Hi! Our housings have a 100 mm port opening, and customers keep asking to use the big 120 mm class domes and macro ports on them. We need a port adapter: a ring between housing and port that holds their seating faces 55 mm apart (±0.1) and lets a gloved diver zoom or focus from outside. It's for 150 m in salt water, so 15 bar with a factor of 1.5 on yield, and it gets rinsed after each dive. Plan on 600 a year at about 150 dollars factory cost, with at most 10,000 dollars for all tooling.

The neighbours are fixed. The housing has a 100 mm bore, where we bring the seal, and a 4 mm key. Its turning ring grips six lugs, 99 mm across, 28° wide and 2.3 thick, with holding faces 9 mm behind the seating face. The port brings its own seal for a 120 mm H7 bore. Its eight lugs are 119 mm across, 20° wide and 3 thick, on a 113 mm barrel, with upper faces 9.6 mm inside our front face. It goes in straight, then turns 20° clockwise. The lens gear is 89 mm across, with module 1 face teeth on its outer 5 mm, facing forward, pitch plane 22 mm ahead of the housing. The lens wants an 88 mm clear passage.

The port must not come off by accident: two separate actions before it can turn, and it holds against 15 N·m. Neither action should need over 10 N. Anything that turns in the release will get forced with 0.5 N·m. The zoom control sees 1.5 N·m and sideways knocks of 200 N. Include a dust cover for the rear end. With that on, it should weigh under 550 g and fit a 250 x 150 x 80 mm case slot, however the controls were left.

---

**What the sea and the diver do to it**

- Port thrust: 1.5 MPa × π/4 × 120² = 17 kN, pressed into the front face and out through the rear one. The port's lugs only hold it near the surface.
- A 15 N·m twist on the port puts 15,000 / 58.3 = 257 N on a lug's end.
- Water pushes a 6 mm control shaft inward with 1.5 × 28.3 = 42 N.
- The 89 mm lens gear must get past whatever drives it. This shapes the zoom control.

**Main choices**

| Question | Chosen | Rejected, and why |
|---|---|---|
| Body | One piece, machined from thick tube | Casting: the die would eat the tooling money, and every seat still needs machining |
| Ring wall | 3 mm, recessed inside | Plain 103 mm bore: π(64.5² − 51.5²) × ¾ × 17.5 mm adds 62 cm³, 0.17 kg, and breaks the 550 g limit |
| Control's support | Separate stem, screwed in | In one with the body: it reaches 111 mm from the axis, so 222 mm stock |
| Lens drive | Pinion that pulls out | Fixed pinion: reaches in to radius 39.5, and the gear needs 44.5 |
| Port lock | Block driven by an eccentric | Sprung plunger: one pull frees the port |

**Getting 15 bar round the corner**

The neck is 114 mm outside with a 3.5 mm wall; the ring is 135 mm. At the grip grooves 2.65 mm of ring wall remains: 1.5 × 67.5 / 2.65 = 38 MPa. The shoulder is worse, because thrust enters at the ring and leaves at the narrower neck. It is 4 mm thick. I estimate 130 MPa there, against 240 MPa yield for 6061-T6.

A square inside corner at the recess's floor could yield very locally at full depth, so it has a 3 mm radius. At three quarters of the shoulder's thickness, I reckon that such a radius raises the stress by a fifth: 130 × 1.2 = 156 MPa, just under the 240 / 1.5 = 160 MPa allowed.

The rear spigot is 99.9 mm across with a 90 mm bore. Its O-ring has 2.35 mm of room for a 3 mm cord, about 21% squeeze.

**A pinion that gets out of the way**

Seventeen teeth at module 1 avoid undercut and put the shaft 8.5 mm above the gear's pitch plane, 30.5 mm from the rear face. The 44.5 mm knob then ends 2.25 mm short of the front face. Twenty-two teeth would push it past.

Pushed in, the pinion reaches to radius 39.5. Pulled out 6 mm it stands at 45.5, 1 mm clear of the gear. An E-clip stops it inward and carries the 42 N; the pinion's hub stops it outward. In air, friction of the two shaft seals holds either position, so there is no return spring. The seals sit 6.5 mm apart, more than the stroke, so shaft wetted at the outer seal does not reach the inner one.

At 1.5 N·m the teeth carry 1500 / 8.5 = 176 N, or 176 / (5 × 1 × 0.3) = 118 MPa. Acetal would strip, so the pinion is aluminium.

The stem narrows to 10.5 mm to leave room for fingers behind the knob; whether gloved ones fit is to be tried.

**Locking the port**

A fixed post and a rising block fill the gap between two port lugs, with 0.2° of play at each. An eccentric with 2 mm throw moves the block 4 mm in half a turn. Locked, it is at dead centre, so pushing the block down cannot turn it.

Two things bar the turn. A folding lever lies in a trough and must be raised. A button's nose stands in a notch of the spindle's disc and must be pressed. The button spring gives 1.19 N/mm × 2.8 mm = 3.3 N at rest and 6.0 N after 2.2 mm.

**Pieces at 600 a year**

| Piece | Material | Process and what it asks |
|---|---|---|
| Body | 6061-T6, black anodised | Turned from both ends, then milled; cutter radii, round slot ends |
| Stem | 6061-T6, anodised | Turned, notched; thread relief, seal lead-ins |
| Pinion | 6061-T6, anodised | Turned, broached, hobbed; hub below the tooth roots |
| Keeper, lock housing, lever, button | 6061-T6, anodised (button red) | Milled from bar; few set-ups |
| Shaft, spindle | Stainless 316 | Turned and milled; shaft ground for its seals |
| Bushes, spacer | Acetal | Turned, reamed |
| Locking block | Acetal | Milled |
| Thrust washer | Acetal | Laser cut |
| Knob | PA6-GF30 | Two-plate mould; draft, even walls |
| Cap | ABS | Two-plate mould; hooks undercut by a T-slot cutter, which saves lifters in the tool |
| Two springs | Stainless 316 | Coiled |

Bought: O-rings (silicone at the rear, NBR elsewhere), E-clip, ball, hinge pin, M2.5 and M3 screws and washers.

**Order of assembly**

1. Press the inner bush into the stem, fit its O-ring, and screw it into the body.
2. Screw the pinion to the shaft and feed the shaft out from inside.
3. From outside add seal, spacer, seal and outer bush, then E-clip and knob.
4. Drop in the locking block; slide the keeper under the body's front lugs and screw it down.
5. Push in the spindle with washer and O-rings, its eccentric in the block.
6. Add spring, button and lock housing.
7. Slide in the lever with its spring and ball; screw in the hinge pin.
8. Fit the rear O-ring and twist the cap on.

**Check against the brief**

| Target | Verdict |
|---|---|
| 55 ±0.1 mm | 55 mm between two turned faces; tolerance to be tested |
| Housing, port and gear interfaces | Nominal sizes met; the 120 mm H7 tolerance to be tested |
| 88 mm passage | **Missed in use.** 90 mm with the knob out; the engaged pinion comes to 39.5 mm from the axis, leaving a centred lens 2 × 39.5 = 79 mm. The gear's teeth lie inside the passage, so any pinion must enter it. Question to the buyer: is 79 mm enough just ahead of the gear? |
| 15 bar, factor 1.5 | Not shown yet: about 1.8 at the shoulder and 240 / 156 = 1.5 at the recess's rounded corner, both by estimate; to be calculated in full, then tested |
| 1.5 N·m on the control | Teeth 118 MPa; shaft's tapped square about 85 MPa in shear; knob's square about 49 MPa by estimate; to be tested |
| 200 N knocks on the control | Knob out: shaft 200 × 18 / 21.2 = 170 MPa of 205, stem at most 90 MPa of 240; the moulded knob is to be tested |
| Port holds 15 N·m | Met: 49 MPa on the acetal block, of about 65; 71 MPa of 240 in the post |
| Two actions to release | Met once the port is twisted home: raise lever, press button, then turn. **Open for an untwisted port:** the lock needs a catch, as the trade-offs tell |
| Each release action under 10 N | Button 6.0 N; lever about 3 N by estimate; to be tested |
| 0.5 N·m on the release stops | Ear met: 62 N, 62 / (3.2 × 1.5) = 13 MPa in shear. **Hinge pin open:** 500 / 2.6 = 192 N with the lever raised, 31 MPa in double shear, but the handbook's loose-fit formula gives 192 × (5 + 2 × 4.4) / 8 / 0.785 = 420 MPa in bending, of 205. It needs a stronger or thicker pin, unless a closer sum clears it |
| Salt water and rinsing | Lock drains through two slots; corrosion to be tested |
| Case slot | Met: 227 x 135 x 72.5 mm, knob out, lever up, cap on |
| Under 550 g | Met: 490 g with cap |
| 150 dollars, 10,000 tooling | Not costed; served by the machined body, simple moulds and standard bought parts. Pieces and both moulds must be priced before release |

**Trade-offs, the first three still open**

- The lock can be forced shut on an untwisted port. It then lifts the port 3 mm, which shows. Only the port's seal holds it then, so the manual tells the diver to look for that gap before every dive. That is not enough: the lock needs a catch that keeps the block down until the port is twisted, which isn't in the model yet.
- The pressed button sinks 1.7 mm below the housing's face; thick gloves need a trial.
- The knob has no clutch. At the lens's end stop, a friction-held lens gear has to slip. Question to the buyer: does theirs? If not, the knob needs a clutch.
- The spindle runs greased in the anodised bore without a bush.
- The stem's wall is only 1 mm at the floor of its seal seat.

**Open points**

- The recess's rounded corner has only 4 MPa in hand, and that by estimate. A full stress calculation must confirm it before the body is released, and must include the 3.5 mm neck and 3 mm ring wall, which take the shoulder's bending on less thickness.
- The pinion and shaft wait for the buyer's answer on the 79 mm, the knob for that on the lens gear's slip.
- The port lock still needs its catch, and a hinge pin that is shown to bear 0.5 N·m on the lever.

design.py (build123d, millimetres) builds the pieces and their assembly, and ends with product, the parts list, where each made piece names the folder of its shop programs. Its other words: bodies: what moves as one, the first standing still; joins: how the copies of a body hold; joints: a tree, each at 0 in the pose drawn; after: joints that move first; holds_by: the pair that keeps a setting, or hand, or load; lifted: off the floor for this move; stops: copies that meet at the end of a range; loops: pins that close a linkage; followers: pushed along until they touch; springs: their two ends; order: each copy with the way it comes from, and how far; show: about six seconds of the product at work; along: threaded on before the wire is fixed; part_of: the larger machine; yearly: how many are made in a year; spec: the ratings, loads, sizes and flows of such a product; turn: leaves its place by turning.

FILE: design.py
"""Port adapter for an underwater camera housing: 100 mm mount to 120 mm port, with zoom knob and port lock."""
from math import acos, cos, degrees, radians, sin, sqrt, tan

from build123d import *


# Body; z = 0 is the rear seating face
length = 55
ring_r, neck_r, shoulder_z, shoulder_round = 67.5, 57, 17.5, 3
blend = 2                                                                              # at the root of boss and pad
boss_d, boss_z, boss_reach, boss_angle = 20, 30.5, 77, 195
pad_l, pad_h, pad_corner, pad_z = 44, 22, 4, 34
pad_x = ring_r + blend + 0.1
grip_ball, grip_depth, grip_z, grips, grip_step = 3, 0.35, (30, 48), 11, 3
grip_patches = (45, 135, 225, 315)
mark_ball, mark_depth, mark_r, mark_z, neck_mark_z = 1, 0.3, 1.4, 51.5, 4.5
front, twist = 270, 20                                                                 # place of the round marks; turn of the port

# Rear mount, for a housing's 100 mm port opening
spigot_r, spigot_l, land_l, waist_r, clear_r = 49.95, 11.3, 6.5, 47, 45
rear_lugs, rear_lug_angle, rear_lug_r, rear_lug_t, rear_lug_root = 6, 28, 49.5, 2.3, 1.6
rear_seal, rear_seal_z, rear_groove_r, rear_groove_w = (94, 3), -3.2, 47.65, 4         # the groove stretches the ring 1.4 %
ramp_angle, ramp_r, key_w = 13, 5, 4                                                   # lead-ins of the lugs; notch for the housing's key
ramp_x = waist_r + 0.1 + ramp_r

# Front mount, for a port of the 120 mm class
port_r, lug_r, lug_z, lug_t, lugs, port_lug_angle = 60, 57, 45.5, 2.5, 8, 20
gap_r, gap_w, gap_angle = 56.6, 6.4, 17.6                                              # between the lugs, and the block's slot
port_play = 0.2                                                                        # degrees, at the bolt and at the stop
bolt_face = port_lug_angle / 2 - twist + port_play
stop_face = 360 / lugs - port_lug_angle / 2 - twist - port_play

# Inside of the body
bore_r, ledge_z, slot_z = 51.5, 39, 24.5
recess_r, recess_z, recess_end_r, recess_from, recess_round = 64.5, 21.5, 22, 44, 3
relief_r, relief_z = 53.5, (2.5, 22.5)

# Stem and shaft; z = 0 is the face of the boss
stem_l, stem_foot_d, stem_waist_d, stem_head_d, stem_collar = 34, 19, 10.5, 17, 3.3
notch_d, notch_depth, notches, notch_from = 2.5, 1.1, 4, 45
stem_thread, stem_pitch, stem_tail, stem_bore, wall_l = 14, 1, 19, 6.3, 16.8
stem_seal, stem_seal_z, gland_root = (12, 1.5), -2.6, 12.6
gland_d, gland_l, gland_flare, pilot_d, pilot_l, relief_l = 15, 5.5, 0.6, 14.9, 5, 2
shaft_seal, seat_d, seat_flare, spacer_d, spacer_l = (6, 1.5), 8.6, 0.4, 8.5, 4.5
groove_w = 2                                                                           # for 1.5 mm cord
bush_bore, bush_d, bush_l, flange_d, flange_t = 6.2, 8.68, 5, 12, 1                    # the bore closes to 6.1 in its seat
shaft_d, shaft_z, stroke = 6, (-34.7, 43.5), 6
lead_d, lead_angle = 5.4, 15                                                           # lead-ins for the shaft's seals, ISO 3601-2
square, square_play, run_out = 4.6, 0.15, 3                                            # both ends of the shaft
shaft_thread, clip_groove, clip_t = (3, 0.5, 6.5), 5, 0.7                              # M3 and DIN 6799
# The pinion meshes 39.5 to 44.5 from the lens axis, with a lens gear of 89 that passes the rear bore
module, teeth, tooth_l, tooth_lead, pinion_l, pinion_hub_d = 1, 17, 7, 0.8, 11.5, 11
backlash, pinion_recess_d, pinion_recess_l = 0.08, 7.2, 2.7
pinion_z = -stem_tail - flange_t - stroke
seat_l, flange_seat, clip_w = bush_l + 0.2, flange_d + 0.2, clip_t + 0.05
lead_l = (shaft_d - lead_d) / 2 / tan(radians(lead_angle))
seal_floor = stem_l - flange_t - bush_l - spacer_l - 2 * groove_w
shaft_seal_z = (seal_floor + groove_w / 2, seal_floor + spacer_l + 1.5 * groove_w)     # further apart than the stroke

# Knob; z = 0 is the face of its hub
knob_d, knob_t, knob_edge, hub_l, knob_gap, knob_turn = 44.5, 10, 1.2, 3.5, 0.5, -20
lobes, scallop_r, scallop_root, scallop_crown = 6, 10, 18, 0.6
hub_slots, hub_slot_w, hub_slot_depth = 4, 2.4, 1
knob_wall, scallop_wall, knob_web, knob_hole = 2.4, 1.8, 2, 3.4
hub_bore, knob_boss_d, knob_boss_z = 13, 9.6, 2.6
knob_z = stem_l + knob_gap
knob_seat, knob_square_z = shaft_z[1] - knob_z, knob_z + knob_boss_z - 0.1

# Port lock; z = 0 is the face of the pad, x runs along it
housing_t, housing_round, seam_bevel = 8.5, 2, 0.3
screw_hole, screw_head, screw_well_d = 2.9, 5.6, 6
lock_thread, lock_screws = (2.5, 0.45, 6.5), [(17, 0), (-9.6, 6.7), (-9.6, -6.7)]      # M2.5
floor_z, well_d, trough_w, pin_way_d = 3.2, 15.6, 14.6, 2.5
drain_w, drain_x = 3, 3.5
journal_bore, journal_d, journal_l, journal_flare = 8, 7.9, 9.4, 0.4
spindle_seal, spindle_groove_d, spindle_seal_z = (5.5, 1.5), 5.4, (-3, -6.5)
washer_d, washer_t, disc_r, disc_t, disc_play = 11, 0.5, 7.2, 1.5, 0.2
ear_r, ear_d, ear_root, lock_turn = 8, 3.2, 1.6, 180
collar_d, tongue, tongue_round, throw, crank_d, crank_l = 9, 5, 1, 2, 3.5, 2.9
lever_l, lever_w, lever_t, fork_w, fork_l, nail_bevel = 20, 14, 5.2, 5.2, 3.3, 2.5
lever_bevel = 0.5
pin_d, pin_pitch, pin_thread_l, pin_hole, eye_d = 2, 0.4, 3, 2.05, 2.1                 # DIN 427 M2
ball_d, ball_bore, dimple_d, dimple_l, vent_d = 3.5, 3.6, 2.4, 0.2, 2
detent_d, detent_wire, detent_l, detent_free, detent_coils = 3.4, 0.6, 12, 15, 13      # 12 N, which holds the lever with 42 N mm
button_x, button_d, button_top, button_travel, dish_d = -15, 6, 9, 2.2, 10
button_flange_d, button_flange_t, nose_l, button_bore = 7.2, 1.3, 5.4, 4
button_play, button_round = 0.1, 1
spring_d, spring_wire, spring_l, spring_free, spring_coils = 3.8, 0.45, 8, 10.8, 8
block_w, block_h, block_step, yoke_x, yoke_l = 6.1, 16.5, 9.8, 57, 8.2
bolt_angle, bolt_lead = 16.6, 0.8
keeper_r, keeper_w, keeper_t, keeper_angle, keeper_screw_r = 55, 9.4, 2.4, 17, 54
post_angle, post_h = 4.4, 6.2                                                          # the port's stop
recess_top = washer_t + disc_t + disc_play
pin_z = housing_t - lever_t / 2
tongue_top = pin_z + tongue / 2
ball_x = tongue / 2 + sqrt(ball_d ** 2 - dimple_d ** 2) / 2
detent_x = ball_x + sqrt(ball_d ** 2 - (detent_d - 2 * detent_wire) ** 2) / 2
ball_lift = (tongue / 2 - tongue_round) * sqrt(2) + tongue_round + ball_d / 2 - ball_x
button_z = recess_top - button_flange_t
pocket_depth, button_seat = button_travel - button_z, spring_l - button_travel
pocket_d = button_flange_d + 0.5
block_z, bolt_r = ledge_z - 0.3 - block_step, lug_r + 0.1
yoke_z, yoke_w = pad_z + throw - block_z, crank_d + 0.15
collar_hole, washer_bore = collar_d + 0.5, journal_bore + 0.2

# Rear cap; z = 0 is its underside
cap_h, cap_top_r, cap_low_r, cap_foot_r, cap_bevel, cap_seam = 17.5, 56.7, 55.8, 52.3, 3.5, 0.3
tab_r, tab_t, tab_root, tab_tip, tab_corner = 61.5, 2.2, 20, 11, 3
cap_grips, cap_grip_from, cap_grip_step, cap_grip_w, cap_grip_l = 8, 39, 4, 1.5, 12
cap_grip_top, cap_grip_depth = 15.7, 0.6
cap_mark_d, cap_mark_w, cap_mark_depth, cap_twist = 3, 0.7, 0.4, 18
cap_wall, skirt_t, sleeve_r, sleeve_t = 2.2, 1.8, 50.8, 1.5
hooks, hook_angle, hook_t, hook_overlap, stop_r, rib_angle = 3, 13, 2, 15, 48.6, 2
hook_r, track_r, track_w = 47.6, 49.8, 3
lands, land_from, land_angle, land_r = 6, 10, 12, 50.3
hook_z = cap_h - spigot_l + rear_lug_t + 0.2
rear_gap_angle = 360 / rear_lugs - rear_lug_angle
hook_at = rear_lug_angle / 2 + rear_gap_angle + hook_overlap - hook_angle / 2
stop_at = rear_lug_angle / 2 + (rear_gap_angle + cap_twist) / 2

# Turned outlines as (radius, z); a third number rounds the corner, or bevels it if negative
rear_outline = [(rear_lug_r, -spigot_l, -0.4), (rear_lug_r, rear_lug_t - spigot_l), (waist_r, rear_lug_t - spigot_l),
                (waist_r, -land_l), (spigot_r, -land_l, -0.4),
                (spigot_r, rear_seal_z - rear_groove_w / 2), (rear_groove_r, rear_seal_z - rear_groove_w / 2),
                (rear_groove_r, rear_seal_z + rear_groove_w / 2), (spigot_r, rear_seal_z + rear_groove_w / 2), (spigot_r, 0)]
neck_outline = [(neck_r, 0, 0.5), (neck_r, shoulder_z, shoulder_round)]
rim_corner = (ring_r, length, 1)
mouth_outline = [(port_r + 0.6, length), (port_r, length - 1.5), (port_r, lug_z + lug_t), (lug_r, lug_z + lug_t, -0.4)]
stem_tail_outline = [(stem_thread / 2, -stem_tail, -0.7), (stem_thread / 2, -pilot_l - 0.2), (pilot_d / 2, 0.25 - pilot_l),
                     (pilot_d / 2, 0), (stem_foot_d / 2, 0, -0.5)]
stem_grooves = [(stem_seal_z - groove_w / 2, stem_seal_z + groove_w / 2), (-pilot_l - relief_l, -pilot_l)]
stem_head_corner = (stem_head_d / 2, stem_l, -0.2)
bush_outline = [(bush_d / 2, -bush_l, -0.3), (bush_d / 2, 0), (flange_d / 2, 0, -0.5), (flange_d / 2, flange_t)]
stem_waist = [(stem_foot_d / 2, stem_collar), (stem_waist_d / 2, stem_l / 2), (stem_head_d / 2, stem_l - stem_collar)]

BOSS = Plane(Vector(boss_reach, 0, boss_z).rotate(Axis.Z, boss_angle), (0, 0, 1), Vector(1, 0, 0).rotate(Axis.Z, boss_angle))
PAD = Plane((pad_x, 0, pad_z), (0, 1, 0), (1, 0, 0))
UP = (Align.CENTER, Align.CENTER, Align.MIN)
DOWN = (Align.CENTER, Align.CENTER, Align.MAX)
FLIP = Rot(X=180)


def polar(radius, angle):
    return radius * cos(radians(angle)), radius * sin(radians(angle))


def flared(d, flare, z=0):
    """The 30 degree lead-in of a bore that takes an O-ring."""
    return (d / 2 + flare, z), (d / 2, z - flare / tan(radians(30)))


keeper_screws = [polar(keeper_screw_r, side * keeper_angle) for side in (-1, 1)]
seal_seat_outline = [(flange_seat / 2, stem_l), (flange_seat / 2, stem_l - flange_t), *flared(seat_d, seat_flare, stem_l - flange_t),
                     (seat_d / 2, seal_floor)]


def outline(*corners):
    """A face through the corners; a third number rounds a corner, or bevels it if negative."""
    with BuildSketch() as face:
        Polygon(*[corner[:2] for corner in corners], align=None)
        for x, y, *size in corners:
            if size:
                (fillet if size[0] > 0 else chamfer)(face.vertices().sort_by_distance((x, y, 0))[0], abs(size[0]))
    return face.sketch


def section(*corners):
    """The half section of a round piece."""
    return Plane.XZ * outline(*corners)


def arc_slot(radius, angle, width):
    """A round-ended arc, even about the x axis."""
    with BuildSketch() as slot:
        with BuildLine(mode=Mode.PRIVATE):
            arc = CenterArc((0, 0), radius, -angle / 2, angle)
        SlotArc(arc, width)
    return slot.sketch


def sector(inner, outer, angle):
    """A part of a ring, even about the x axis."""
    with BuildSketch() as part:
        Circle(outer)
        Circle(inner, mode=Mode.SUBTRACT)
        Polygon((0, 0), polar(2 * outer, -angle / 2), polar(2 * outer, angle / 2), align=None, mode=Mode.INTERSECT)
    return part.sketch


def on_circle(shape, radius):
    """The corners of a sketch that lie at this radius."""
    return [v for v in shape.vertices() if abs(Vector(v).length - radius) < 1e-4]


def flute(ball, run):
    """A round-bottomed groove along z, even about the origin."""
    with BuildPart() as groove:
        with BuildSketch(Plane.XZ):
            SlotCenterToCenter(run, ball, rotation=90)
            split(bisect_by=Plane.YZ)
        revolve()
    return groove.part


def tapped(d, pitch, depth):
    """A blind tapped hole, drilled two pitches deeper."""
    core, end = (d - pitch) / 2, -depth - 2 * pitch
    with BuildPart() as hole:
        revolve(section((0, 0), (d / 2, 0), (d / 2, -depth), (core, -depth), (core, end), (0, end - core * tan(radians(20)))))
    return hole.part


def square_hole():
    """The hole that keys knob and pinion to the shaft."""
    with BuildSketch() as hole:
        Circle((shaft_d + square_play) / 2)
        Rectangle(square + square_play, square + square_play, mode=Mode.INTERSECT)
    return hole.sketch


def recess_outline():
    """The wall is thinned all round, but for a ledge that carries the lock and a flat for the stem's thread."""
    flat = BOSS.offset(-wall_l)
    with BuildSketch() as recess:
        add(arc_slot(recess_r - recess_end_r, 360 - 2 * recess_from, 2 * recess_end_r), rotation=180)
        split(bisect_by=flat, keep=Keep.BOTTOM)
        fillet(recess.vertices().sort_by_distance(flat.origin)[:2], recess_end_r)
    return recess.sketch


def rear_lug_outline():
    with BuildSketch() as star:
        Circle(waist_r)
        with PolarLocations(0, rear_lugs):
            add(sector(clear_r, rear_lug_r + 2, rear_lug_angle))
        fillet(on_circle(star, waist_r), rear_lug_root)
    return star.sketch


def lug_ramp():
    """The lead-in on a rear lug's holding face, which draws a short-seated adapter home."""
    slant = Plane((ramp_x, 0, rear_lug_t - spigot_l), (1, 0, 0), (0, *polar(1, ramp_angle)))
    with BuildPart() as ramp:
        with BuildSketch(slant.offset(-1.4 * ramp_r)):
            Ellipse(ramp_r, ramp_r * sin(radians(ramp_angle)))
            Rectangle(2 * ramp_r, rear_lug_t / 2, align=(Align.CENTER, Align.MAX))
        extrude(amount=2.3 * ramp_r)
    return ramp.part


def nosed(width, x=0):
    """The button's flange, whose nose reaches the spindle's disc, or the room for it."""
    with BuildSketch() as flange:
        SlotCenterPoint((x + nose_l / 2, 0), (x, 0), width)
    return flange.sketch


def make_body():
    with BuildPart() as recess:
        with BuildSketch(Plane.XY.offset(recess_z)):
            add(recess_outline())
        extrude(amount=lug_z - recess_z)
        # the port's thrust turns the corner at the recess's floor
        fillet(recess.edges().group_by(Axis.Z)[0], recess_round)
    with BuildPart() as body:
        revolve(section((0, -spigot_l), *rear_outline, *neck_outline, (ring_r, shoulder_z, shoulder_round), rim_corner, (0, length)))
        with BuildSketch(BOSS):
            Circle(boss_d / 2)
        extrude(amount=neck_r - boss_reach)
        fillet(body.edges(Select.NEW), blend)
        with BuildSketch(PAD):
            RectangleRounded(pad_l, pad_h, pad_corner)
        extrude(amount=neck_r - pad_x)
        fillet(body.edges(Select.NEW), blend)
        # bore, with the port's seal face and lug ring
        revolve(section((0, length), *mouth_outline, (lug_r, lug_z), (port_r, lug_z), (port_r, ledge_z), (bore_r, ledge_z),
                        (bore_r, relief_z[1]), (relief_r, relief_z[1]), (relief_r, relief_z[0]), (clear_r, relief_z[0], -0.4),
                        (clear_r, -spigot_l), (0, -spigot_l)), mode=Mode.SUBTRACT)
        add(recess.part, mode=Mode.SUBTRACT)
        # bayonets
        with BuildSketch(Plane.XY.offset(lug_z)):
            with PolarLocations(0, lugs):
                add(arc_slot(gap_r, gap_angle, gap_w))
        extrude(amount=lug_t, mode=Mode.SUBTRACT)
        with BuildSketch(Plane.XY.offset(-spigot_l)):
            Circle(spigot_r)
            add(rear_lug_outline(), mode=Mode.SUBTRACT)
        extrude(amount=rear_lug_t, mode=Mode.SUBTRACT)
        for side, ramp in ((-1, lug_ramp()), (1, lug_ramp().mirror(Plane.XZ))):
            with PolarLocations(0, rear_lugs, side * rear_lug_angle / 2):
                add(ramp, mode=Mode.SUBTRACT)
        with Locations((0, waist_r, -spigot_l)):
            Box(key_w, 2 * key_w, rear_lug_t, align=UP, mode=Mode.SUBTRACT)
        # slot, bores and tapped holes of the port lock
        with BuildSketch(Plane.XY.offset(slot_z)):
            add(arc_slot(gap_r, gap_angle, gap_w))
        extrude(amount=ledge_z - slot_z, mode=Mode.SUBTRACT)
        with Locations(*[(x, y, ledge_z) for x, y in keeper_screws]):
            add(tapped(*lock_thread), mode=Mode.SUBTRACT)
        revolve(PAD * section((0, 0), *flared(journal_bore, journal_flare), (journal_bore / 2, gap_r - pad_x), (0, gap_r - pad_x)),
                Axis(PAD.origin, PAD.z_dir), mode=Mode.SUBTRACT)
        extrude(PAD * nosed(pocket_d, button_x), pocket_depth, dir=-PAD.z_dir, mode=Mode.SUBTRACT)
        with Locations(PAD):
            with Locations(*lock_screws):
                add(tapped(*lock_thread), mode=Mode.SUBTRACT)
        # M14 x 1 and seal seat for the stem
        revolve(BOSS * section((0, 0), *flared(gland_d, gland_flare), (gland_d / 2, -gland_l), (stem_thread / 2, -gland_l),
                               (stem_thread / 2, -wall_l - 2), (0, -wall_l - 2)), Axis(BOSS.origin, BOSS.z_dir), mode=Mode.SUBTRACT)
        # grips and index marks
        with Locations((0, 0, sum(grip_z) / 2)):
            for patch in grip_patches:
                with PolarLocations(ring_r + grip_ball / 2 - grip_depth, grips, patch - grip_step * (grips - 1) / 2, grip_step * grips):
                    add(flute(grip_ball, grip_z[1] - grip_z[0]), mode=Mode.SUBTRACT)
        proud = mark_ball / 2 - mark_depth
        with Locations((0, -ring_r - proud, mark_z), (0, -neck_r - proud, neck_mark_z)):
            Torus(mark_r, mark_ball / 2, rotation=(90, 0, 0), mode=Mode.SUBTRACT)
        with Locations((*polar(ring_r + proud, front + twist), mark_z)):
            add(flute(mark_ball, 2 * mark_r), mode=Mode.SUBTRACT)
    return body.part


def make_stem():
    with BuildPart() as stem:
        with BuildSketch(Plane.XZ):
            add(outline((0, -stem_tail), *stem_tail_outline, stem_waist[0], stem_waist[2], stem_head_corner, (0, stem_l)))
            with BuildLine():
                ThreePointArc(*stem_waist)
                Line(stem_waist[2], stem_waist[0])
            make_face(mode=Mode.SUBTRACT)
        revolve()
        # O-ring groove and thread relief, with a plain land between them
        for low, high in stem_grooves:
            with Locations((0, 0, low)):
                add(make_ring(gland_root, gland_d, high - low), mode=Mode.SUBTRACT)
        # bore; seals, spacer and outer bush lie in one open seat
        Hole(stem_bore / 2)
        revolve(section((0, stem_l), *seal_seat_outline, (0, seal_floor)), mode=Mode.SUBTRACT)
        with Locations((0, 0, -stem_tail)):
            Cylinder(seat_d / 2, seat_l, align=UP, mode=Mode.SUBTRACT)
        # notches for a pin spanner; through them a blade also lifts the bush
        with Locations((0, 0, stem_l + notch_d / 2 - notch_depth)):
            with PolarLocations(stem_head_d / 2, notches, notch_from):
                Cylinder(notch_d / 2, stem_head_d - seat_d, rotation=(0, 90, 0), mode=Mode.SUBTRACT)
    return stem.part


def make_bush():
    with BuildPart() as bush:
        revolve(section((bush_bore / 2, -bush_l), *bush_outline, (bush_bore / 2, flange_t)))
    return bush.part


def make_shaft():
    with BuildPart() as shaft:
        # the seals ride up a lead-in at the knob's end and another out of the clip's groove, edges polished round
        revolve(section((0, shaft_z[0]), (shaft_d / 2, shaft_z[0], -0.3), (shaft_d / 2, stem_l - lead_l), (lead_d / 2, stem_l),
                        (clip_groove / 2, stem_l), (clip_groove / 2, stem_l + clip_w), (shaft_d / 2, stem_l + clip_w),
                        (shaft_d / 2, shaft_z[1] - lead_l), (lead_d / 2, shaft_z[1]), (0, shaft_z[1])))
        with BuildSketch(Plane.XY.offset(pinion_z)):
            Circle(shaft_d)
            Rectangle(square, square, mode=Mode.SUBTRACT)
        extrude(amount=shaft_z[0] - pinion_z, mode=Mode.SUBTRACT)
        # the seals slip over the knob's square, so its flats run out in a curve
        low, high = knob_square_z - run_out, shaft_z[1]
        for side in PolarLocations(0, 4):
            extrude(side * section((square / 2, low, run_out), (shaft_d, low), (shaft_d, high), (square / 2, high)), shaft_d, both=True, mode=Mode.SUBTRACT)
        with Locations(Pos(Z=shaft_z[1]), Pos(Z=shaft_z[0]) * FLIP):
            add(tapped(*shaft_thread), mode=Mode.SUBTRACT)
    return shaft.part


def make_pinion():
    pitch_r = module * teeth / 2
    base_r, root_r, tip_r = pitch_r * cos(radians(20)), pitch_r - 1.25 * module, pitch_r + module

    def half_tooth(r):
        pressure = acos(base_r / r)
        return 90 / teeth + degrees(tan(radians(20)) - radians(20) - tan(pressure) + pressure - backlash / 2 / pitch_r)

    radii = [base_r + (tip_r - base_r) * (k / 4) ** 2 for k in range(5)]
    with BuildSketch() as tooth:
        with BuildLine():
            flanks = [Spline(*[polar(r, side * half_tooth(r)) for r in radii]) for side in (-1, 1)]
            Polyline(flanks[0] @ 0, (0, 0), flanks[1] @ 0)
            RadiusArc(flanks[1] @ 1, flanks[0] @ 1, tip_r)
        make_face()
    with BuildPart() as pinion:
        with BuildSketch() as wheel:
            Circle(root_r)
            with PolarLocations(0, teeth):
                add(tooth.sketch)
            fillet(on_circle(wheel, root_r), 0.3 * module)
        extrude(amount=tooth_l)
        # the teeth are bevelled where they slide into mesh
        revolve(section((tip_r - tooth_lead, 0), (tip_r + 1, 0), (tip_r + 1, tooth_lead + 1)), mode=Mode.SUBTRACT)
        Cylinder(pinion_hub_d / 2, pinion_l, align=UP)
        Cylinder(pinion_recess_d / 2, pinion_recess_l, align=UP, mode=Mode.SUBTRACT)
        extrude(square_hole(), pinion_l, dir=(0, 0, 1), mode=Mode.SUBTRACT)
    return pinion.part

def make_knob():
    top, middle, hub_r = hub_l + knob_t, hub_l + knob_t / 2, stem_head_d / 2
    scallops = PolarLocations(scallop_root + scallop_r, lobes, 180 / lobes)
    with BuildPart() as scallop:
        with BuildSketch(Plane.XZ):
            with BuildLine():
                crown = ThreePointArc((scallop_r + scallop_crown, hub_l - 1), (scallop_r, middle), (scallop_r + scallop_crown, top + 1))
                Polyline(crown @ 1, (0, top + 1), (0, hub_l - 1), crown @ 0)
            make_face()
        revolve()
    with BuildPart() as hollow:
        with BuildSketch(Plane.XY.offset(hub_l)) as star:
            Circle(knob_d / 2 - knob_wall)
            with Locations(*scallops):
                Circle(scallop_r + scallop_wall, mode=Mode.SUBTRACT)
            fillet(star.vertices(), 2)
        extrude(amount=knob_t - knob_wall)
        draft(hollow.faces().filter_by(GeomType.CYLINDER), Plane.XY.offset(hub_l), 1)
        fillet(hollow.edges().group_by(Axis.Z)[-1], 1.5)
    with BuildPart() as knob:
        with BuildSketch(Plane.XZ):
            with Locations((0, middle)):
                SlotOverall(knob_d, knob_t)
            split(bisect_by=Plane.YZ)
        revolve()
        with Locations(*scallops):
            add(scallop.part, mode=Mode.SUBTRACT)
        fillet(knob.edges(Select.NEW), knob_edge)
        # hollow toward the stem
        add(hollow.part, mode=Mode.SUBTRACT)
        revolve(section((0, 0), (hub_r - 0.1, 0), (hub_r + 0.1, top - knob_wall, 1), (hub_r + 2, top - knob_wall), (hub_r + 2, top - 1), (0, top - 1)))
        # room for the E-clip, and a well for the screw
        revolve(section((0, 0), (hub_bore / 2, 0), (hub_bore / 2 - 0.15, knob_seat, 0.6), (knob_boss_d / 2 + 0.15, knob_seat, 0.6),
                        (knob_boss_d / 2, knob_boss_z), (0, knob_boss_z)), mode=Mode.SUBTRACT)
        revolve(section((0, knob_seat), (knob_hole / 2, knob_seat), (knob_hole / 2, knob_seat + knob_web),
                        (hub_bore / 2 - 0.1, knob_seat + knob_web, 1), (hub_bore / 2, top), (0, top)), mode=Mode.SUBTRACT)
        extrude(square_hole(), knob_seat, dir=(0, 0, 1), mode=Mode.SUBTRACT)
        with PolarLocations(hub_r - 1, hub_slots):
            Box(4, hub_slot_w, hub_slot_depth, align=UP, mode=Mode.SUBTRACT)
    return knob.part


def disc_outline():
    """The spindle's disc, with its stop ear and the notch for the button."""
    with BuildSketch() as disc:
        Circle(disc_r)
        with Locations((0, ear_r)):
            Circle(ear_d / 2)
        fillet(on_circle(disc, disc_r), ear_root)
        add(nosed(pocket_d, button_x), mode=Mode.SUBTRACT)
    return disc.sketch


def disc_recess():
    """Room under the housing for the disc and the button's flange, and the track whose ends stop the ear."""
    with BuildSketch() as recess:
        Circle(disc_r + 0.2)
        add(arc_slot(ear_r, lock_turn - 2, ear_d + 0.4))
        fillet(on_circle(recess, disc_r + 0.2), ear_root)
        add(nosed(pocket_d, button_x))
    return recess.sketch


def trough():
    """The lever lies in the straight part, whose end is open to a fingertip, and turns in the round one."""
    with BuildSketch() as room:
        SlotCenterPoint((pad_l / 4, 0), (0, 0), trough_w)
        Circle(well_d / 2)
    return room.sketch


def make_lock_housing():
    with BuildPart() as housing:
        with BuildSketch():
            RectangleRounded(pad_l, pad_h, pad_corner)
        extrude(amount=housing_t)
        fillet(housing.edges().group_by(Axis.Z)[-1], housing_round)
        chamfer(housing.edges().group_by(Axis.Z)[0], seam_bevel)
        extrude(disc_recess(), recess_top, dir=(0, 0, 1), mode=Mode.SUBTRACT)
        extrude(Plane.XY.offset(floor_z) * trough(), housing_t, dir=(0, 0, 1), mode=Mode.SUBTRACT)
        Hole(collar_hole / 2)
        with Locations((button_x, 0, housing_t)):
            CounterSinkHole(button_d / 2, dish_d / 2, counter_sink_angle=120)
        with Locations(*[(x, y, floor_z) for x, y in lock_screws]):
            Cylinder(screw_well_d / 2, housing_t, align=UP, mode=Mode.SUBTRACT)
            CounterSinkHole(screw_hole / 2, screw_head / 2, counter_sink_angle=90)
        # rinse water goes in by the trough's floor, past disc and spring, and out by two slots
        with Locations((ear_r, 0)):
            Hole(screw_hole / 2)
        with Locations((button_x, 0), (drain_x, 0)):
            Box(drain_w, pad_h, recess_top, align=(Align.CENTER, Align.MAX, Align.MIN), mode=Mode.SUBTRACT)
        # the hinge pin is screwed in and out through this hole
        with Locations(Location((0, 0, pin_z), (90, 0, 0))):
            Cylinder(pin_way_d / 2, pad_h, align=UP, mode=Mode.SUBTRACT)
    return housing.part


def make_spindle():
    grooves = [corner for z in sorted(spindle_seal_z) for corner in (
        (journal_d / 2, z - groove_w / 2), (spindle_groove_d / 2, z - groove_w / 2),
        (spindle_groove_d / 2, z + groove_w / 2), (journal_d / 2, z + groove_w / 2))]
    with BuildPart() as dimple:
        revolve(section((0, 0), (dimple_d / 2, 0), (dimple_d / 2, -dimple_l), (0, -dimple_l - dimple_d / 2 * tan(radians(31)))))
    with BuildPart() as spindle:
        revolve(section((0, -journal_l), (journal_d / 2, -journal_l, -0.15), *grooves, (journal_d / 2, washer_t),
                        (collar_d / 2, washer_t), (collar_d / 2, floor_z), (0, floor_z)))
        extrude(Plane.XY.offset(washer_t) * disc_outline(), disc_t, dir=(0, 0, 1))
        with Locations((0, throw, -journal_l)):
            Cylinder(crank_d / 2, crank_l, align=DOWN)
        with Locations((0, 0, floor_z)):
            Box(tongue, tongue, tongue_top - floor_z, align=UP)
        fillet(spindle.edges().group_by(Axis.Z)[-1], tongue_round)
        with Locations(Location((0, 0, pin_z), (90, 0, 0))):
            Hole(eye_d / 2)
        # dimples for the lever's ball, upright and folded
        with Locations((0, 0, tongue_top), Location((tongue / 2, 0, pin_z), (0, 90, 0))):
            add(dimple.part, mode=Mode.SUBTRACT)
    return spindle.part


def lever_outline():
    """The heel, square on top, is the stop when the lever is upright; a nail gets under the bevel."""
    r = lever_t / 2
    return outline((-r, -r, r), (lever_l, -r, -nail_bevel), (lever_l, r, 1), (-r, r))


def make_lever():
    with BuildPart() as lever:
        extrude(lever_outline(), lever_w / 2, both=True)
        # both sides are bevelled, so that the heel's corners swing clear of the housing's round well
        chamfer(lever.faces().filter_by(Axis.Z).edges(), lever_bevel)
        Box(2 * fork_l, 2 * lever_t, fork_w, mode=Mode.SUBTRACT)
        Hole(pin_d / 2)
        with Locations((0, 0, pin_thread_l - lever_w / 2)):
            Cylinder(pin_hole / 2, lever_w, align=UP, mode=Mode.SUBTRACT)
        # bore for the ball and its spring, which drains at the tip
        with Locations(Plane.YZ):
            Cylinder(ball_bore / 2, detent_x + detent_l, align=UP, mode=Mode.SUBTRACT)
            Hole(vent_d / 2)
    return lever.part


def make_button():
    with BuildPart() as button:
        extrude(nosed(button_flange_d), button_flange_t, dir=(0, 0, 1))
        Cylinder(button_d / 2 - button_play, button_top - button_z, align=UP)
        fillet(button.edges().group_by(Axis.Z)[-1], button_round)
        Cylinder(button_bore / 2, button_seat, align=UP, mode=Mode.SUBTRACT)
    return button.part


def bolt_outline():
    """The top of the locking block, whose square end stands behind a lug of the twisted port."""
    with BuildSketch() as bolt:
        add(arc_slot(gap_r, gap_angle, block_w))
        add(sector(bolt_r, port_r, bolt_angle), rotation=bolt_face + bolt_angle / 2, mode=Mode.INTERSECT)
    return bolt.sketch


def make_locking_block():
    with BuildPart() as block:
        extrude(arc_slot(gap_r, gap_angle, block_w), block_step, dir=(0, 0, 1))
        extrude(Plane.XY.offset(block_step) * bolt_outline(), block_h - block_step, dir=(0, 0, 1))
        # the bevel pushes a nearly twisted port on to its stop
        with Locations(Rot(Z=bolt_face) * Pos(bolt_r, 0, block_h)):
            Box(block_w, bolt_lead * sqrt(2), bolt_lead * sqrt(2), rotation=(45, 0, 0), mode=Mode.SUBTRACT)
        with BuildSketch(Plane.YZ.offset(yoke_x)):
            with Locations((0, yoke_z)):
                SlotOverall(yoke_l, yoke_w)
        extrude(amount=block_w, mode=Mode.SUBTRACT)
    return block.part


def keeper_outline():
    """A plate over the block's slot, notched for the bolt."""
    with BuildSketch() as plate:
        add(arc_slot(keeper_r, 2 * keeper_angle, keeper_w))
        add(arc_slot(bolt_r - 0.2 + gap_w / 2, bolt_angle, gap_w), rotation=bolt_face + bolt_angle / 2, mode=Mode.SUBTRACT)
    return plate.sketch


def post_outline():
    """The stop that ends the port's twist; post and bolt together fill the space between two of its lugs."""
    return Rot(Z=stop_face - post_angle / 2) * sector(bolt_r, keeper_r + keeper_w / 2, post_angle)


def make_keeper():
    with BuildPart() as keeper:
        extrude(keeper_outline(), keeper_t, dir=(0, 0, 1))
        extrude(post_outline(), post_h, dir=(0, 0, 1))
        with Locations(*[(x, y, keeper_t) for x, y in keeper_screws]):
            CounterSinkHole(screw_hole / 2, screw_head / 2, counter_sink_angle=90)
    return keeper.part


def make_ring(bore, outside, thickness):
    with BuildPart() as ring:
        Cylinder(outside / 2, thickness, align=UP)
        Hole(bore / 2)
    return ring.part


def make_thrust_washer():
    return make_ring(washer_bore, washer_d, washer_t)


def make_spring():
    return make_ring(spring_d - 2 * spring_wire, spring_d, spring_l)


def make_detent_spring():
    return make_ring(detent_d - 2 * detent_wire, detent_d, detent_l)


def make_spacer():
    return make_ring(bush_bore, spacer_d, spacer_l)


def moulded_cap():
    rim = cap_h - cap_seam
    skin = [(cap_foot_r, 0, 1), (cap_low_r, cap_bevel, 2), (cap_top_r, rim)]
    with BuildPart() as marks:
        with BuildSketch():
            with PolarLocations((cap_foot_r + cap_low_r) / 2, 1, front):
                Circle(cap_mark_d / 2)
                Circle(cap_mark_d / 2 - cap_mark_w, mode=Mode.SUBTRACT)
            with PolarLocations((cap_foot_r + cap_low_r) / 2, 1, front + cap_twist):
                SlotOverall(cap_mark_d, cap_mark_w)
        extrude(amount=cap_bevel + 1)
        revolve(Pos(Z=cap_mark_depth) * section((0, 0), *skin, (0, rim)), mode=Mode.SUBTRACT)
    with BuildPart() as groove:
        with BuildSketch(Location((0, 0, cap_grip_top), (0, 0.6, 0)) * Plane.YZ.location):
            with Locations((0, -cap_grip_l / 2)):
                SlotOverall(cap_grip_l, cap_grip_w, rotation=90)
        extrude(amount=2)
    with BuildPart() as land:
        back = sleeve_r + sleeve_t / 2
        revolve(section((land_r - 0.12, cap_wall), (land_r, cap_h - 1.5), (back, cap_h - 0.2), (back, cap_wall)), revolution_arc=land_angle)
    with BuildPart() as cap:
        # a closed dish; a sleeve inside the skirt shields the O-ring
        revolve(section((0, 0), *skin, (cap_top_r - cap_wall, rim), (cap_low_r - skirt_t, cap_bevel + 0.5, 0.7),
                        (sleeve_r + sleeve_t + 0.2, cap_wall, 0.6), (sleeve_r + sleeve_t, cap_h), (sleeve_r, cap_h, -0.5),
                        (sleeve_r - 0.15, cap_wall, 0.8), (0, cap_wall)))
        with BuildSketch(Plane.XY.offset(rim - tab_t)):
            with PolarLocations(0, 2):
                add(outline((sleeve_r + 4, -tab_root / 2), (tab_r, -tab_tip / 2, tab_corner), (tab_r, tab_tip / 2, tab_corner), (sleeve_r + 4, tab_root / 2)))
            Circle(cap_low_r, mode=Mode.SUBTRACT)
        extrude(amount=tab_t)
        # only these lands rub on the O-ring, so that a hand turns the cap
        with PolarLocations(0, lands, land_from):
            add(land.part)
        # three ribs for each of the bayonet's hooks, and stop ribs
        with BuildSketch(Plane.XY.offset(cap_wall)):
            for side in (-1, 0, 1):
                with PolarLocations(0, hooks, hook_at + side * (hook_angle - rib_angle) / 2):
                    add(sector(hook_r, sleeve_r + 1, rib_angle))
        extrude(amount=hook_z + hook_t - cap_wall, taper=0.5)
        with BuildSketch(Plane.XY.offset(cap_wall)):
            with PolarLocations(0, hooks, stop_at + 180 / hooks):
                add(sector(stop_r, sleeve_r + 1, rear_gap_angle - cap_twist))
                add(sector(stop_r - 1, sleeve_r + 2, rear_gap_angle - cap_twist - 2 * rib_angle), mode=Mode.SUBTRACT)
        extrude(amount=hook_z - cap_wall, taper=0.5)
        # grip grooves
        # their lower ends run out in the skirt's draft
        for middle in (90, 270):
            for first in (cap_grip_from, -cap_grip_from - cap_grip_step * (cap_grips - 1)):
                with PolarLocations(cap_top_r - cap_grip_depth, cap_grips, middle + first, cap_grip_step * cap_grips):
                    add(groove.part, mode=Mode.SUBTRACT)
        add(marks.part, mode=Mode.SUBTRACT)
    return cap.part


def make_cap():
    """A track for the rear lugs leaves the tops of the ribs as hooks; it is milled, so that the floor needs no windows."""
    with BuildPart() as cap:
        add(moulded_cap())
        with BuildSketch(Plane.XY.offset(hook_z)):
            with PolarLocations(0, hooks, hook_at):
                add(sector(waist_r, track_r, hook_angle + 2))
        extrude(amount=-track_w, mode=Mode.SUBTRACT)
    return cap.part


# Standard parts
def make_o_ring(bore, cord):
    with BuildPart() as ring:
        Torus((bore + cord) / 2, cord / 2)
    return ring.part


def make_screw(d, shank, head, socket):
    with BuildPart() as screw:
        revolve(section((0, -shank), (d / 2, -shank, -0.3), *head, (0, head[-1][1])))
        with BuildSketch(Plane.XY.offset(head[-1][1])):
            RegularPolygon(socket / 2, 6, major_radius=False)
        extrude(amount=-0.35 * d, mode=Mode.SUBTRACT)
    return screw.part


def make_button_screw(d, shank):
    return make_screw(d, shank, [(d / 2, 0), (0.95 * d, 0), (0.95 * d, 0.55 * d, 0.45 * d), (0.45 * d, 0.55 * d)], 0.65 * d)


def make_countersunk_screw(d, shank):
    return make_screw(d, shank, [(d / 2, -0.62 * d), (1.12 * d, 0)], 0.6 * d)


def make_clip():
    with BuildPart() as clip:
        add(make_ring(clip_groove, 11, clip_t))
        Box(11, 4.1, clip_t, align=(Align.MIN, Align.CENTER, Align.MIN), mode=Mode.SUBTRACT)
    return clip.part


def make_pin():
    with BuildPart() as pin:
        revolve(section((0, 0), (pin_d / 2, 0, -0.2), (pin_d / 2, lever_w, -0.2), (0, lever_w)))
        with Locations((0, 0, lever_w)):
            Box(pin_d, 0.3, 0.8, align=DOWN, mode=Mode.SUBTRACT)
    return pin.part


def make_ball():
    with BuildPart() as ball:
        Sphere(ball_d / 2)
    return ball.part


SEAT = Pos(Z=cap_h)
DRIVE = SEAT * BOSS.location
KNOB = DRIVE * Rot(Z=knob_turn)
LOCK = SEAT * PAD.location
HINGE = LOCK * Pos(Z=pin_z) * Rot(X=90)

if __name__ == "__main__":
    bush, washer, lock_screw = make_bush(), make_ring(3.2, 7, 0.5), make_countersunk_screw(lock_thread[0], 8)
    pinion_seat = pinion_z - pinion_l + pinion_recess_l
    assembly = Compound(children=[
        SEAT * make_body(),  # Body-1
        SEAT * Pos(Z=rear_seal_z) * make_o_ring(2 * rear_groove_r, rear_seal[1]),  # Rear O-ring-1
        Pos() * make_cap(),  # Cap-1
        DRIVE * make_stem(),  # Stem-1
        DRIVE * Pos(Z=stem_seal_z) * make_o_ring(*stem_seal),  # Stem O-ring-1
        *[DRIVE * Pos(Z=z) * make_o_ring(*shaft_seal) for z in shaft_seal_z],  # Shaft O-ring
        DRIVE * Pos(Z=seal_floor + groove_w) * make_spacer(),  # Spacer-1
        DRIVE * Pos(Z=stem_l - flange_t) * bush,  # Bush-1
        DRIVE * Pos(Z=-stem_tail) * FLIP * bush,  # Bush-2
        KNOB * make_shaft(),  # Shaft-1
        KNOB * Pos(Z=stem_l) * make_clip(),  # E-clip-1
        KNOB * Pos(Z=knob_z) * make_knob(),  # Knob-1
        KNOB * Pos(Z=shaft_z[1] + knob_web) * washer,  # Washer-1
        KNOB * Pos(Z=shaft_z[1] + knob_web + 0.5) * make_button_screw(shaft_thread[0], 8),  # Knob screw-1
        KNOB * Pos(Z=pinion_z - pinion_l) * make_pinion(),  # Pinion-1
        KNOB * Pos(Z=pinion_seat) * FLIP * washer,  # Washer-2
        KNOB * Pos(Z=pinion_seat - 0.5) * FLIP * make_button_screw(shaft_thread[0], 6),  # Pinion screw-1
        SEAT * Pos(Z=block_z) * make_locking_block(),  # Locking block-1
        SEAT * Pos(Z=ledge_z) * make_keeper(),  # Keeper-1
        *[SEAT * Pos(x, y, ledge_z + keeper_t) * lock_screw for x, y in keeper_screws],  # Keeper screw
        LOCK * make_thrust_washer(),  # Thrust washer-1
        LOCK * make_spindle(),  # Spindle-1
        *[LOCK * Pos(Z=z) * make_o_ring(*spindle_seal) for z in spindle_seal_z],  # Spindle O-ring
        LOCK * Pos(button_x, 0, -pocket_depth) * make_spring(),  # Spring-1
        LOCK * Pos(button_x, 0, button_z) * make_button(),  # Button-1
        LOCK * make_lock_housing(),  # Lock housing-1
        *[LOCK * Pos(x, y, floor_z) * lock_screw for x, y in lock_screws],  # Housing screw
        HINGE * make_lever(),  # Lever-1
        HINGE * Pos(ball_x) * make_ball(),  # Detent ball-1
        HINGE * Pos(detent_x) * Rot(Y=90) * make_detent_spring(),  # Detent spring-1
        HINGE * Pos(Z=-lever_w / 2) * make_pin(),  # Hinge pin-1
    ])


def at(place, x=0, y=0, z=0):
    return [round(v, 3) for v in (place * Pos(x, y, z)).position]


def made(folder, material, finish, **more):
    return {"folder": folder, "material": material, "finish": finish, **more}


def stainless(name, **more):
    return {"bought": name, "material": STAINLESS, "finish": "stainless steel", **more}


def o_ring(size, material="rubber NBR", finish="black rubber"):
    return {"bought": "ORING {}x{}".format(*size), "material": material, "finish": finish}


def put(*copies, way, travel):
    return {"put": list(copies), "from": way, "travel": travel}


ALUMINIUM, STAINLESS, ACETAL, BLACK = "aluminium 6061-T6", "stainless steel 316", "acetal (POM)", "black anodised"
outward, inward = list(BOSS.z_dir), list(-BOSS.z_dir)
right, left, back, up, down = [1, 0, 0], [-1, 0, 0], [0, 1, 0], [0, 0, 1], [0, 0, -1]
keeper_fixing, housing_fixing = ["Keeper screw-1", "Keeper screw-2"], ["Housing screw-1", "Housing screw-2", "Housing screw-3"]

product = {
    "name": "Underwater lens port adapter",
    "yearly": 600,
    "part_of": "underwater camera housing",
    "pieces": {
        "Body": made("body", ALUMINIUM, BLACK, threads=[
            {"male": False, "d": stem_thread, "pitch": stem_pitch, "from": at(BOSS.location, z=-gland_l), "to": at(BOSS.location, z=-wall_l)}]),
        "Cap": made("cap", "ABS", "black plastic"),
        "Stem": made("stem", ALUMINIUM, BLACK, threads=[
            {"male": True, "d": stem_thread, "pitch": stem_pitch, "from": [0, 0, -pilot_l - relief_l], "to": [0, 0, -stem_tail]}]),
        "Bush": made("bush", ACETAL, "white plastic"),
        "Spacer": made("spacer", ACETAL, "white plastic"),
        "Shaft": made("shaft", STAINLESS, "stainless steel"),
        "Knob": made("knob", "PA6-GF30", "black plastic"),
        "Pinion": made("pinion", ALUMINIUM, BLACK),
        "Locking block": made("locking_block", ACETAL, "black plastic"),
        "Keeper": made("keeper", ALUMINIUM, BLACK),
        "Thrust washer": made("thrust_washer", ACETAL, "white plastic"),
        "Spindle": made("spindle", STAINLESS, "stainless steel"),
        "Spring": made("spring", STAINLESS, "stainless steel"),
        "Detent spring": made("detent_spring", STAINLESS, "stainless steel"),
        "Button": made("button", ALUMINIUM, "red anodised"),
        "Lock housing": made("lock_housing", ALUMINIUM, BLACK),
        "Lever": made("lever", ALUMINIUM, BLACK),
        "Rear O-ring": o_ring(rear_seal, "silicone", "grey rubber"),
        "Stem O-ring": o_ring(stem_seal),
        "Shaft O-ring": o_ring(shaft_seal),
        "Spindle O-ring": o_ring(spindle_seal),
        "E-clip": stainless("DIN6799 5"),
        "Washer": stainless("ISO7089 M3"),
        "Knob screw": stainless("ISO7380 M3x8"),
        "Pinion screw": stainless("ISO7380 M3x6"),
        "Keeper screw": stainless("ISO10642 M2.5x8"),
        "Housing screw": stainless("ISO10642 M2.5x8"),
        "Detent ball": stainless(f"BALL {ball_d}"),
        "Hinge pin": stainless("slotted shank screw DIN 427 M2 x 14", threads=[
            {"male": True, "d": pin_d, "pitch": pin_pitch, "from": [0, 0, pin_thread_l], "to": [0, 0, 0]}]),
    },
    "bodies": {
        "frame": ["Body-1"],
        "drive": ["Shaft-1", "E-clip-1", "Knob-1", "Washer-1", "Knob screw-1", "Pinion-1", "Washer-2", "Pinion screw-1"],
        "spindle": ["Spindle-1", "Spindle O-ring-1", "Spindle O-ring-2"],
        "lever": ["Lever-1", "Hinge pin-1", "Detent spring-1"],
        "ball": ["Detent ball-1"],
        "button": ["Button-1"],
        "block": ["Locking block-1"],
        "cap": ["Cap-1"],
    },
    "joins": [
        ["Bush-1", "Stem-1", "press"], ["Bush-2", "Stem-1", "press"],
        # medium thread locker, which a key or spanner undoes
        ["Stem-1", "Body-1", "glue"], ["Knob screw-1", "Shaft-1", "glue"], ["Pinion screw-1", "Shaft-1", "glue"],
        ["Hinge pin-1", "Lever-1", "glue"], *[[screw, "Body-1", "glue"] for screw in keeper_fixing + housing_fixing],
    ],

    "joints": [
        # in use the pinion drives a lens gear, sold apart, and the lens's own stops end the turning
        {"name": "knob", "type": "turn-slide", "on": "frame", "moves": "drive", "at": at(DRIVE), "axis": outward, "range": [0, stroke],
         "holds_by": ["Shaft O-ring-1", "Shaft-1"]},
        {"name": "button", "type": "slide", "on": "frame", "moves": "button", "at": at(LOCK, button_x), "axis": left, "range": [0, button_travel]},
        {"name": "lock", "type": "hinge", "on": "frame", "moves": "spindle", "at": at(LOCK), "axis": left, "range": [0, lock_turn],
         "after": {"lever": 90, "button": button_travel}, "holds_by": ["Spindle O-ring-1", "Body-1"]},
        {"name": "lever", "type": "hinge", "on": "spindle", "moves": "lever", "at": at(HINGE), "axis": down, "range": [0, 90],
         "holds_by": ["Detent ball-1", "Spindle-1"]},
        {"name": "detent", "type": "slide", "on": "lever", "moves": "ball", "at": at(HINGE, ball_x), "axis": back, "range": [0, round(ball_lift, 2)]},
        {"name": "block", "type": "slide", "on": "frame", "moves": "block", "at": at(SEAT, gap_r, 0, ledge_z), "axis": down, "range": [0, 2 * throw]},
        # at the end of this twist the cap pulls right off
        {"name": "cap", "type": "hinge", "on": "frame", "moves": "cap", "at": at(SEAT), "axis": down, "range": [0, cap_twist], "lifted": True,
         "holds_by": ["Rear O-ring-1", "Cap-1"]},
    ],
    "loops": [{"between": ["block", "spindle"], "type": "slot", "at": at(LOCK, 0, throw, -journal_l - crank_l / 2), "axis": right, "along": [0, 1, 0]}],
    "followers": [{"joint": "detent", "between": ["Detent ball-1", "Spindle-1"], "toward": -1}],
    "stops": [
        {"joint": "knob.slide", "at": 0, "between": ["E-clip-1", "Bush-1"]},
        {"joint": "knob.slide", "at": stroke, "between": ["Pinion-1", "Bush-2"]},
        {"joint": "button", "at": 0, "between": ["Button-1", "Lock housing-1"]},
        {"joint": "button", "at": button_travel, "between": ["Button-1", "Body-1"]},
        {"joint": "lock", "at": 0, "between": ["Spindle-1", "Lock housing-1"]},
        {"joint": "lock", "at": lock_turn, "between": ["Spindle-1", "Lock housing-1"]},
        {"joint": "lever", "at": 0, "between": ["Lever-1", "Lock housing-1"]},
        {"joint": "lever", "at": 90, "between": ["Lever-1", "Spindle-1"]},
        {"joint": "cap", "at": 0, "between": ["Cap-1", "Body-1"]},
        {"joint": "cap", "at": cap_twist, "between": ["Cap-1", "Body-1"]},
    ],
    "springs": [{"copy": "Spring-1", "from": ["frame", at(LOCK, button_x, 0, -pocket_depth)],
                 "to": ["button", at(LOCK, button_x, 0, spring_l - pocket_depth)]},
                {"copy": "Detent spring-1", "from": ["ball", at(HINGE, detent_x)], "to": ["lever", at(HINGE, detent_x + detent_l)]}],
    "order": [  # the seals are greased, and led over threads and grooves on a thin sleeve
        {"put": ["Body-1"]},
        {"group": "guide", "steps": [
            {"put": ["Stem-1"]},
            put("Bush-2", way=inward, travel=10),
            put("Stem O-ring-1", way=inward, travel=20)]},
        put("@guide", way=outward, travel=25),  # screwed in with a pin spanner
        {"group": "shaft", "steps": [
            {"put": ["Shaft-1"]},
            put("Pinion-1", way=inward, travel=15),
            put("Washer-2", way=inward, travel=5),
            put("Pinion screw-1", way=inward, travel=10)]},
        {"put": ["@shaft"], "path": [list(BOSS.z_dir * -70), [0, 0, 50]]},
        # the seals go over the shaft's end slack, and are squeezed only in the stem, on plain shaft
        put("Shaft O-ring-1", way=outward, travel=25),
        put("Spacer-1", way=outward, travel=25),
        put("Shaft O-ring-2", way=outward, travel=20),
        put("Bush-1", way=outward, travel=20),
        put("E-clip-1", way=list(-Plane(KNOB).x_dir), travel=15),
        put("Knob-1", way=outward, travel=15),
        put("Washer-1", way=outward, travel=10),
        put("Knob screw-1", way=outward, travel=15),
        put("Locking block-1", way=up, travel=30),
        {"put": ["Keeper-1"], "path": [[-4, 0, 0], [0, 0, 20]]},
        put(*keeper_fixing, way=up, travel=25),
        {"group": "crank", "steps": [
            {"put": ["Spindle-1"]},
            put("Thrust washer-1", way=left, travel=15),
            put("Spindle O-ring-1", way=left, travel=15),
            put("Spindle O-ring-2", way=left, travel=15)]},
        put("@crank", way=right, travel=15),
        put("Spring-1", way=right, travel=10),
        put("Button-1", way=right, travel=10),
        put("Lock housing-1", way=right, travel=12),
        put(*housing_fixing, way=right, travel=15),
        {"group": "lever", "steps": [
            {"put": ["Lever-1"]},
            put("Detent spring-1", way=[0, -1, 0], travel=22),
            put("Detent ball-1", way=[0, -1, 0], travel=10)]},
        put("@lever", way=back, travel=26),
        put("Hinge pin-1", way=down, travel=20),
        put("Rear O-ring-1", way=down, travel=12),
        {**put("Cap-1", way=down, travel=15), "turn": {"at": at(SEAT), "axis": down, "angle": cap_twist}},
    ],
    "spec": {
        "size": [204, 2 * ring_r, cap_h + length], "grams": 490,
        "ip": 68,  # once it sits between a housing and a port; the cap only keeps dirt off
        "work": [{"drive": "lock", "by": "finger", "out": "block", "travel": 2 * throw, "newtons": 5}],
        "loads": [
            {"in": "Body-1", "bar": 15},  # the water presses from outside
            {"on": "Shaft-1", "newtons": 42, "way": inward},
            {"on": "Knob-1", "newtons": 200, "way": down},
            {"on": "Locking block-1", "newtons": 260, "way": back, "at": at(SEAT, *polar(bolt_r + 1, bolt_face), lug_z - 2)},
            {"on": "Keeper-1", "newtons": 260, "way": [0, -1, 0], "at": at(SEAT, *polar(bolt_r + 1, stop_face), lug_z - 2)},
            {"joint": "knob.turn", "newton_metres": 1.5},
            {"joint": "button", "newtons": 50}, {"joint": "lever", "newtons": 50}, {"joint": "lock", "newton_metres": 0.5},
        ],
    },
    "show": [
        {"move": {"knob.slide": stroke}, "seconds": 0.5},
        {"move": {"lever": 90}, "seconds": 0.6},
        {"move": {"button": button_travel}, "seconds": 0.3},
        {"move": {"lock": lock_turn}, "seconds": 1},
        {"move": {"lock": 0}, "seconds": 1},
        {"move": {"button": 0, "lever": 0}, "seconds": 0.6},
        {"move": {"knob.slide": 0}, "seconds": 0.5},
        {"move": {"knob.turn": 360}, "seconds": 2},
    ],
}
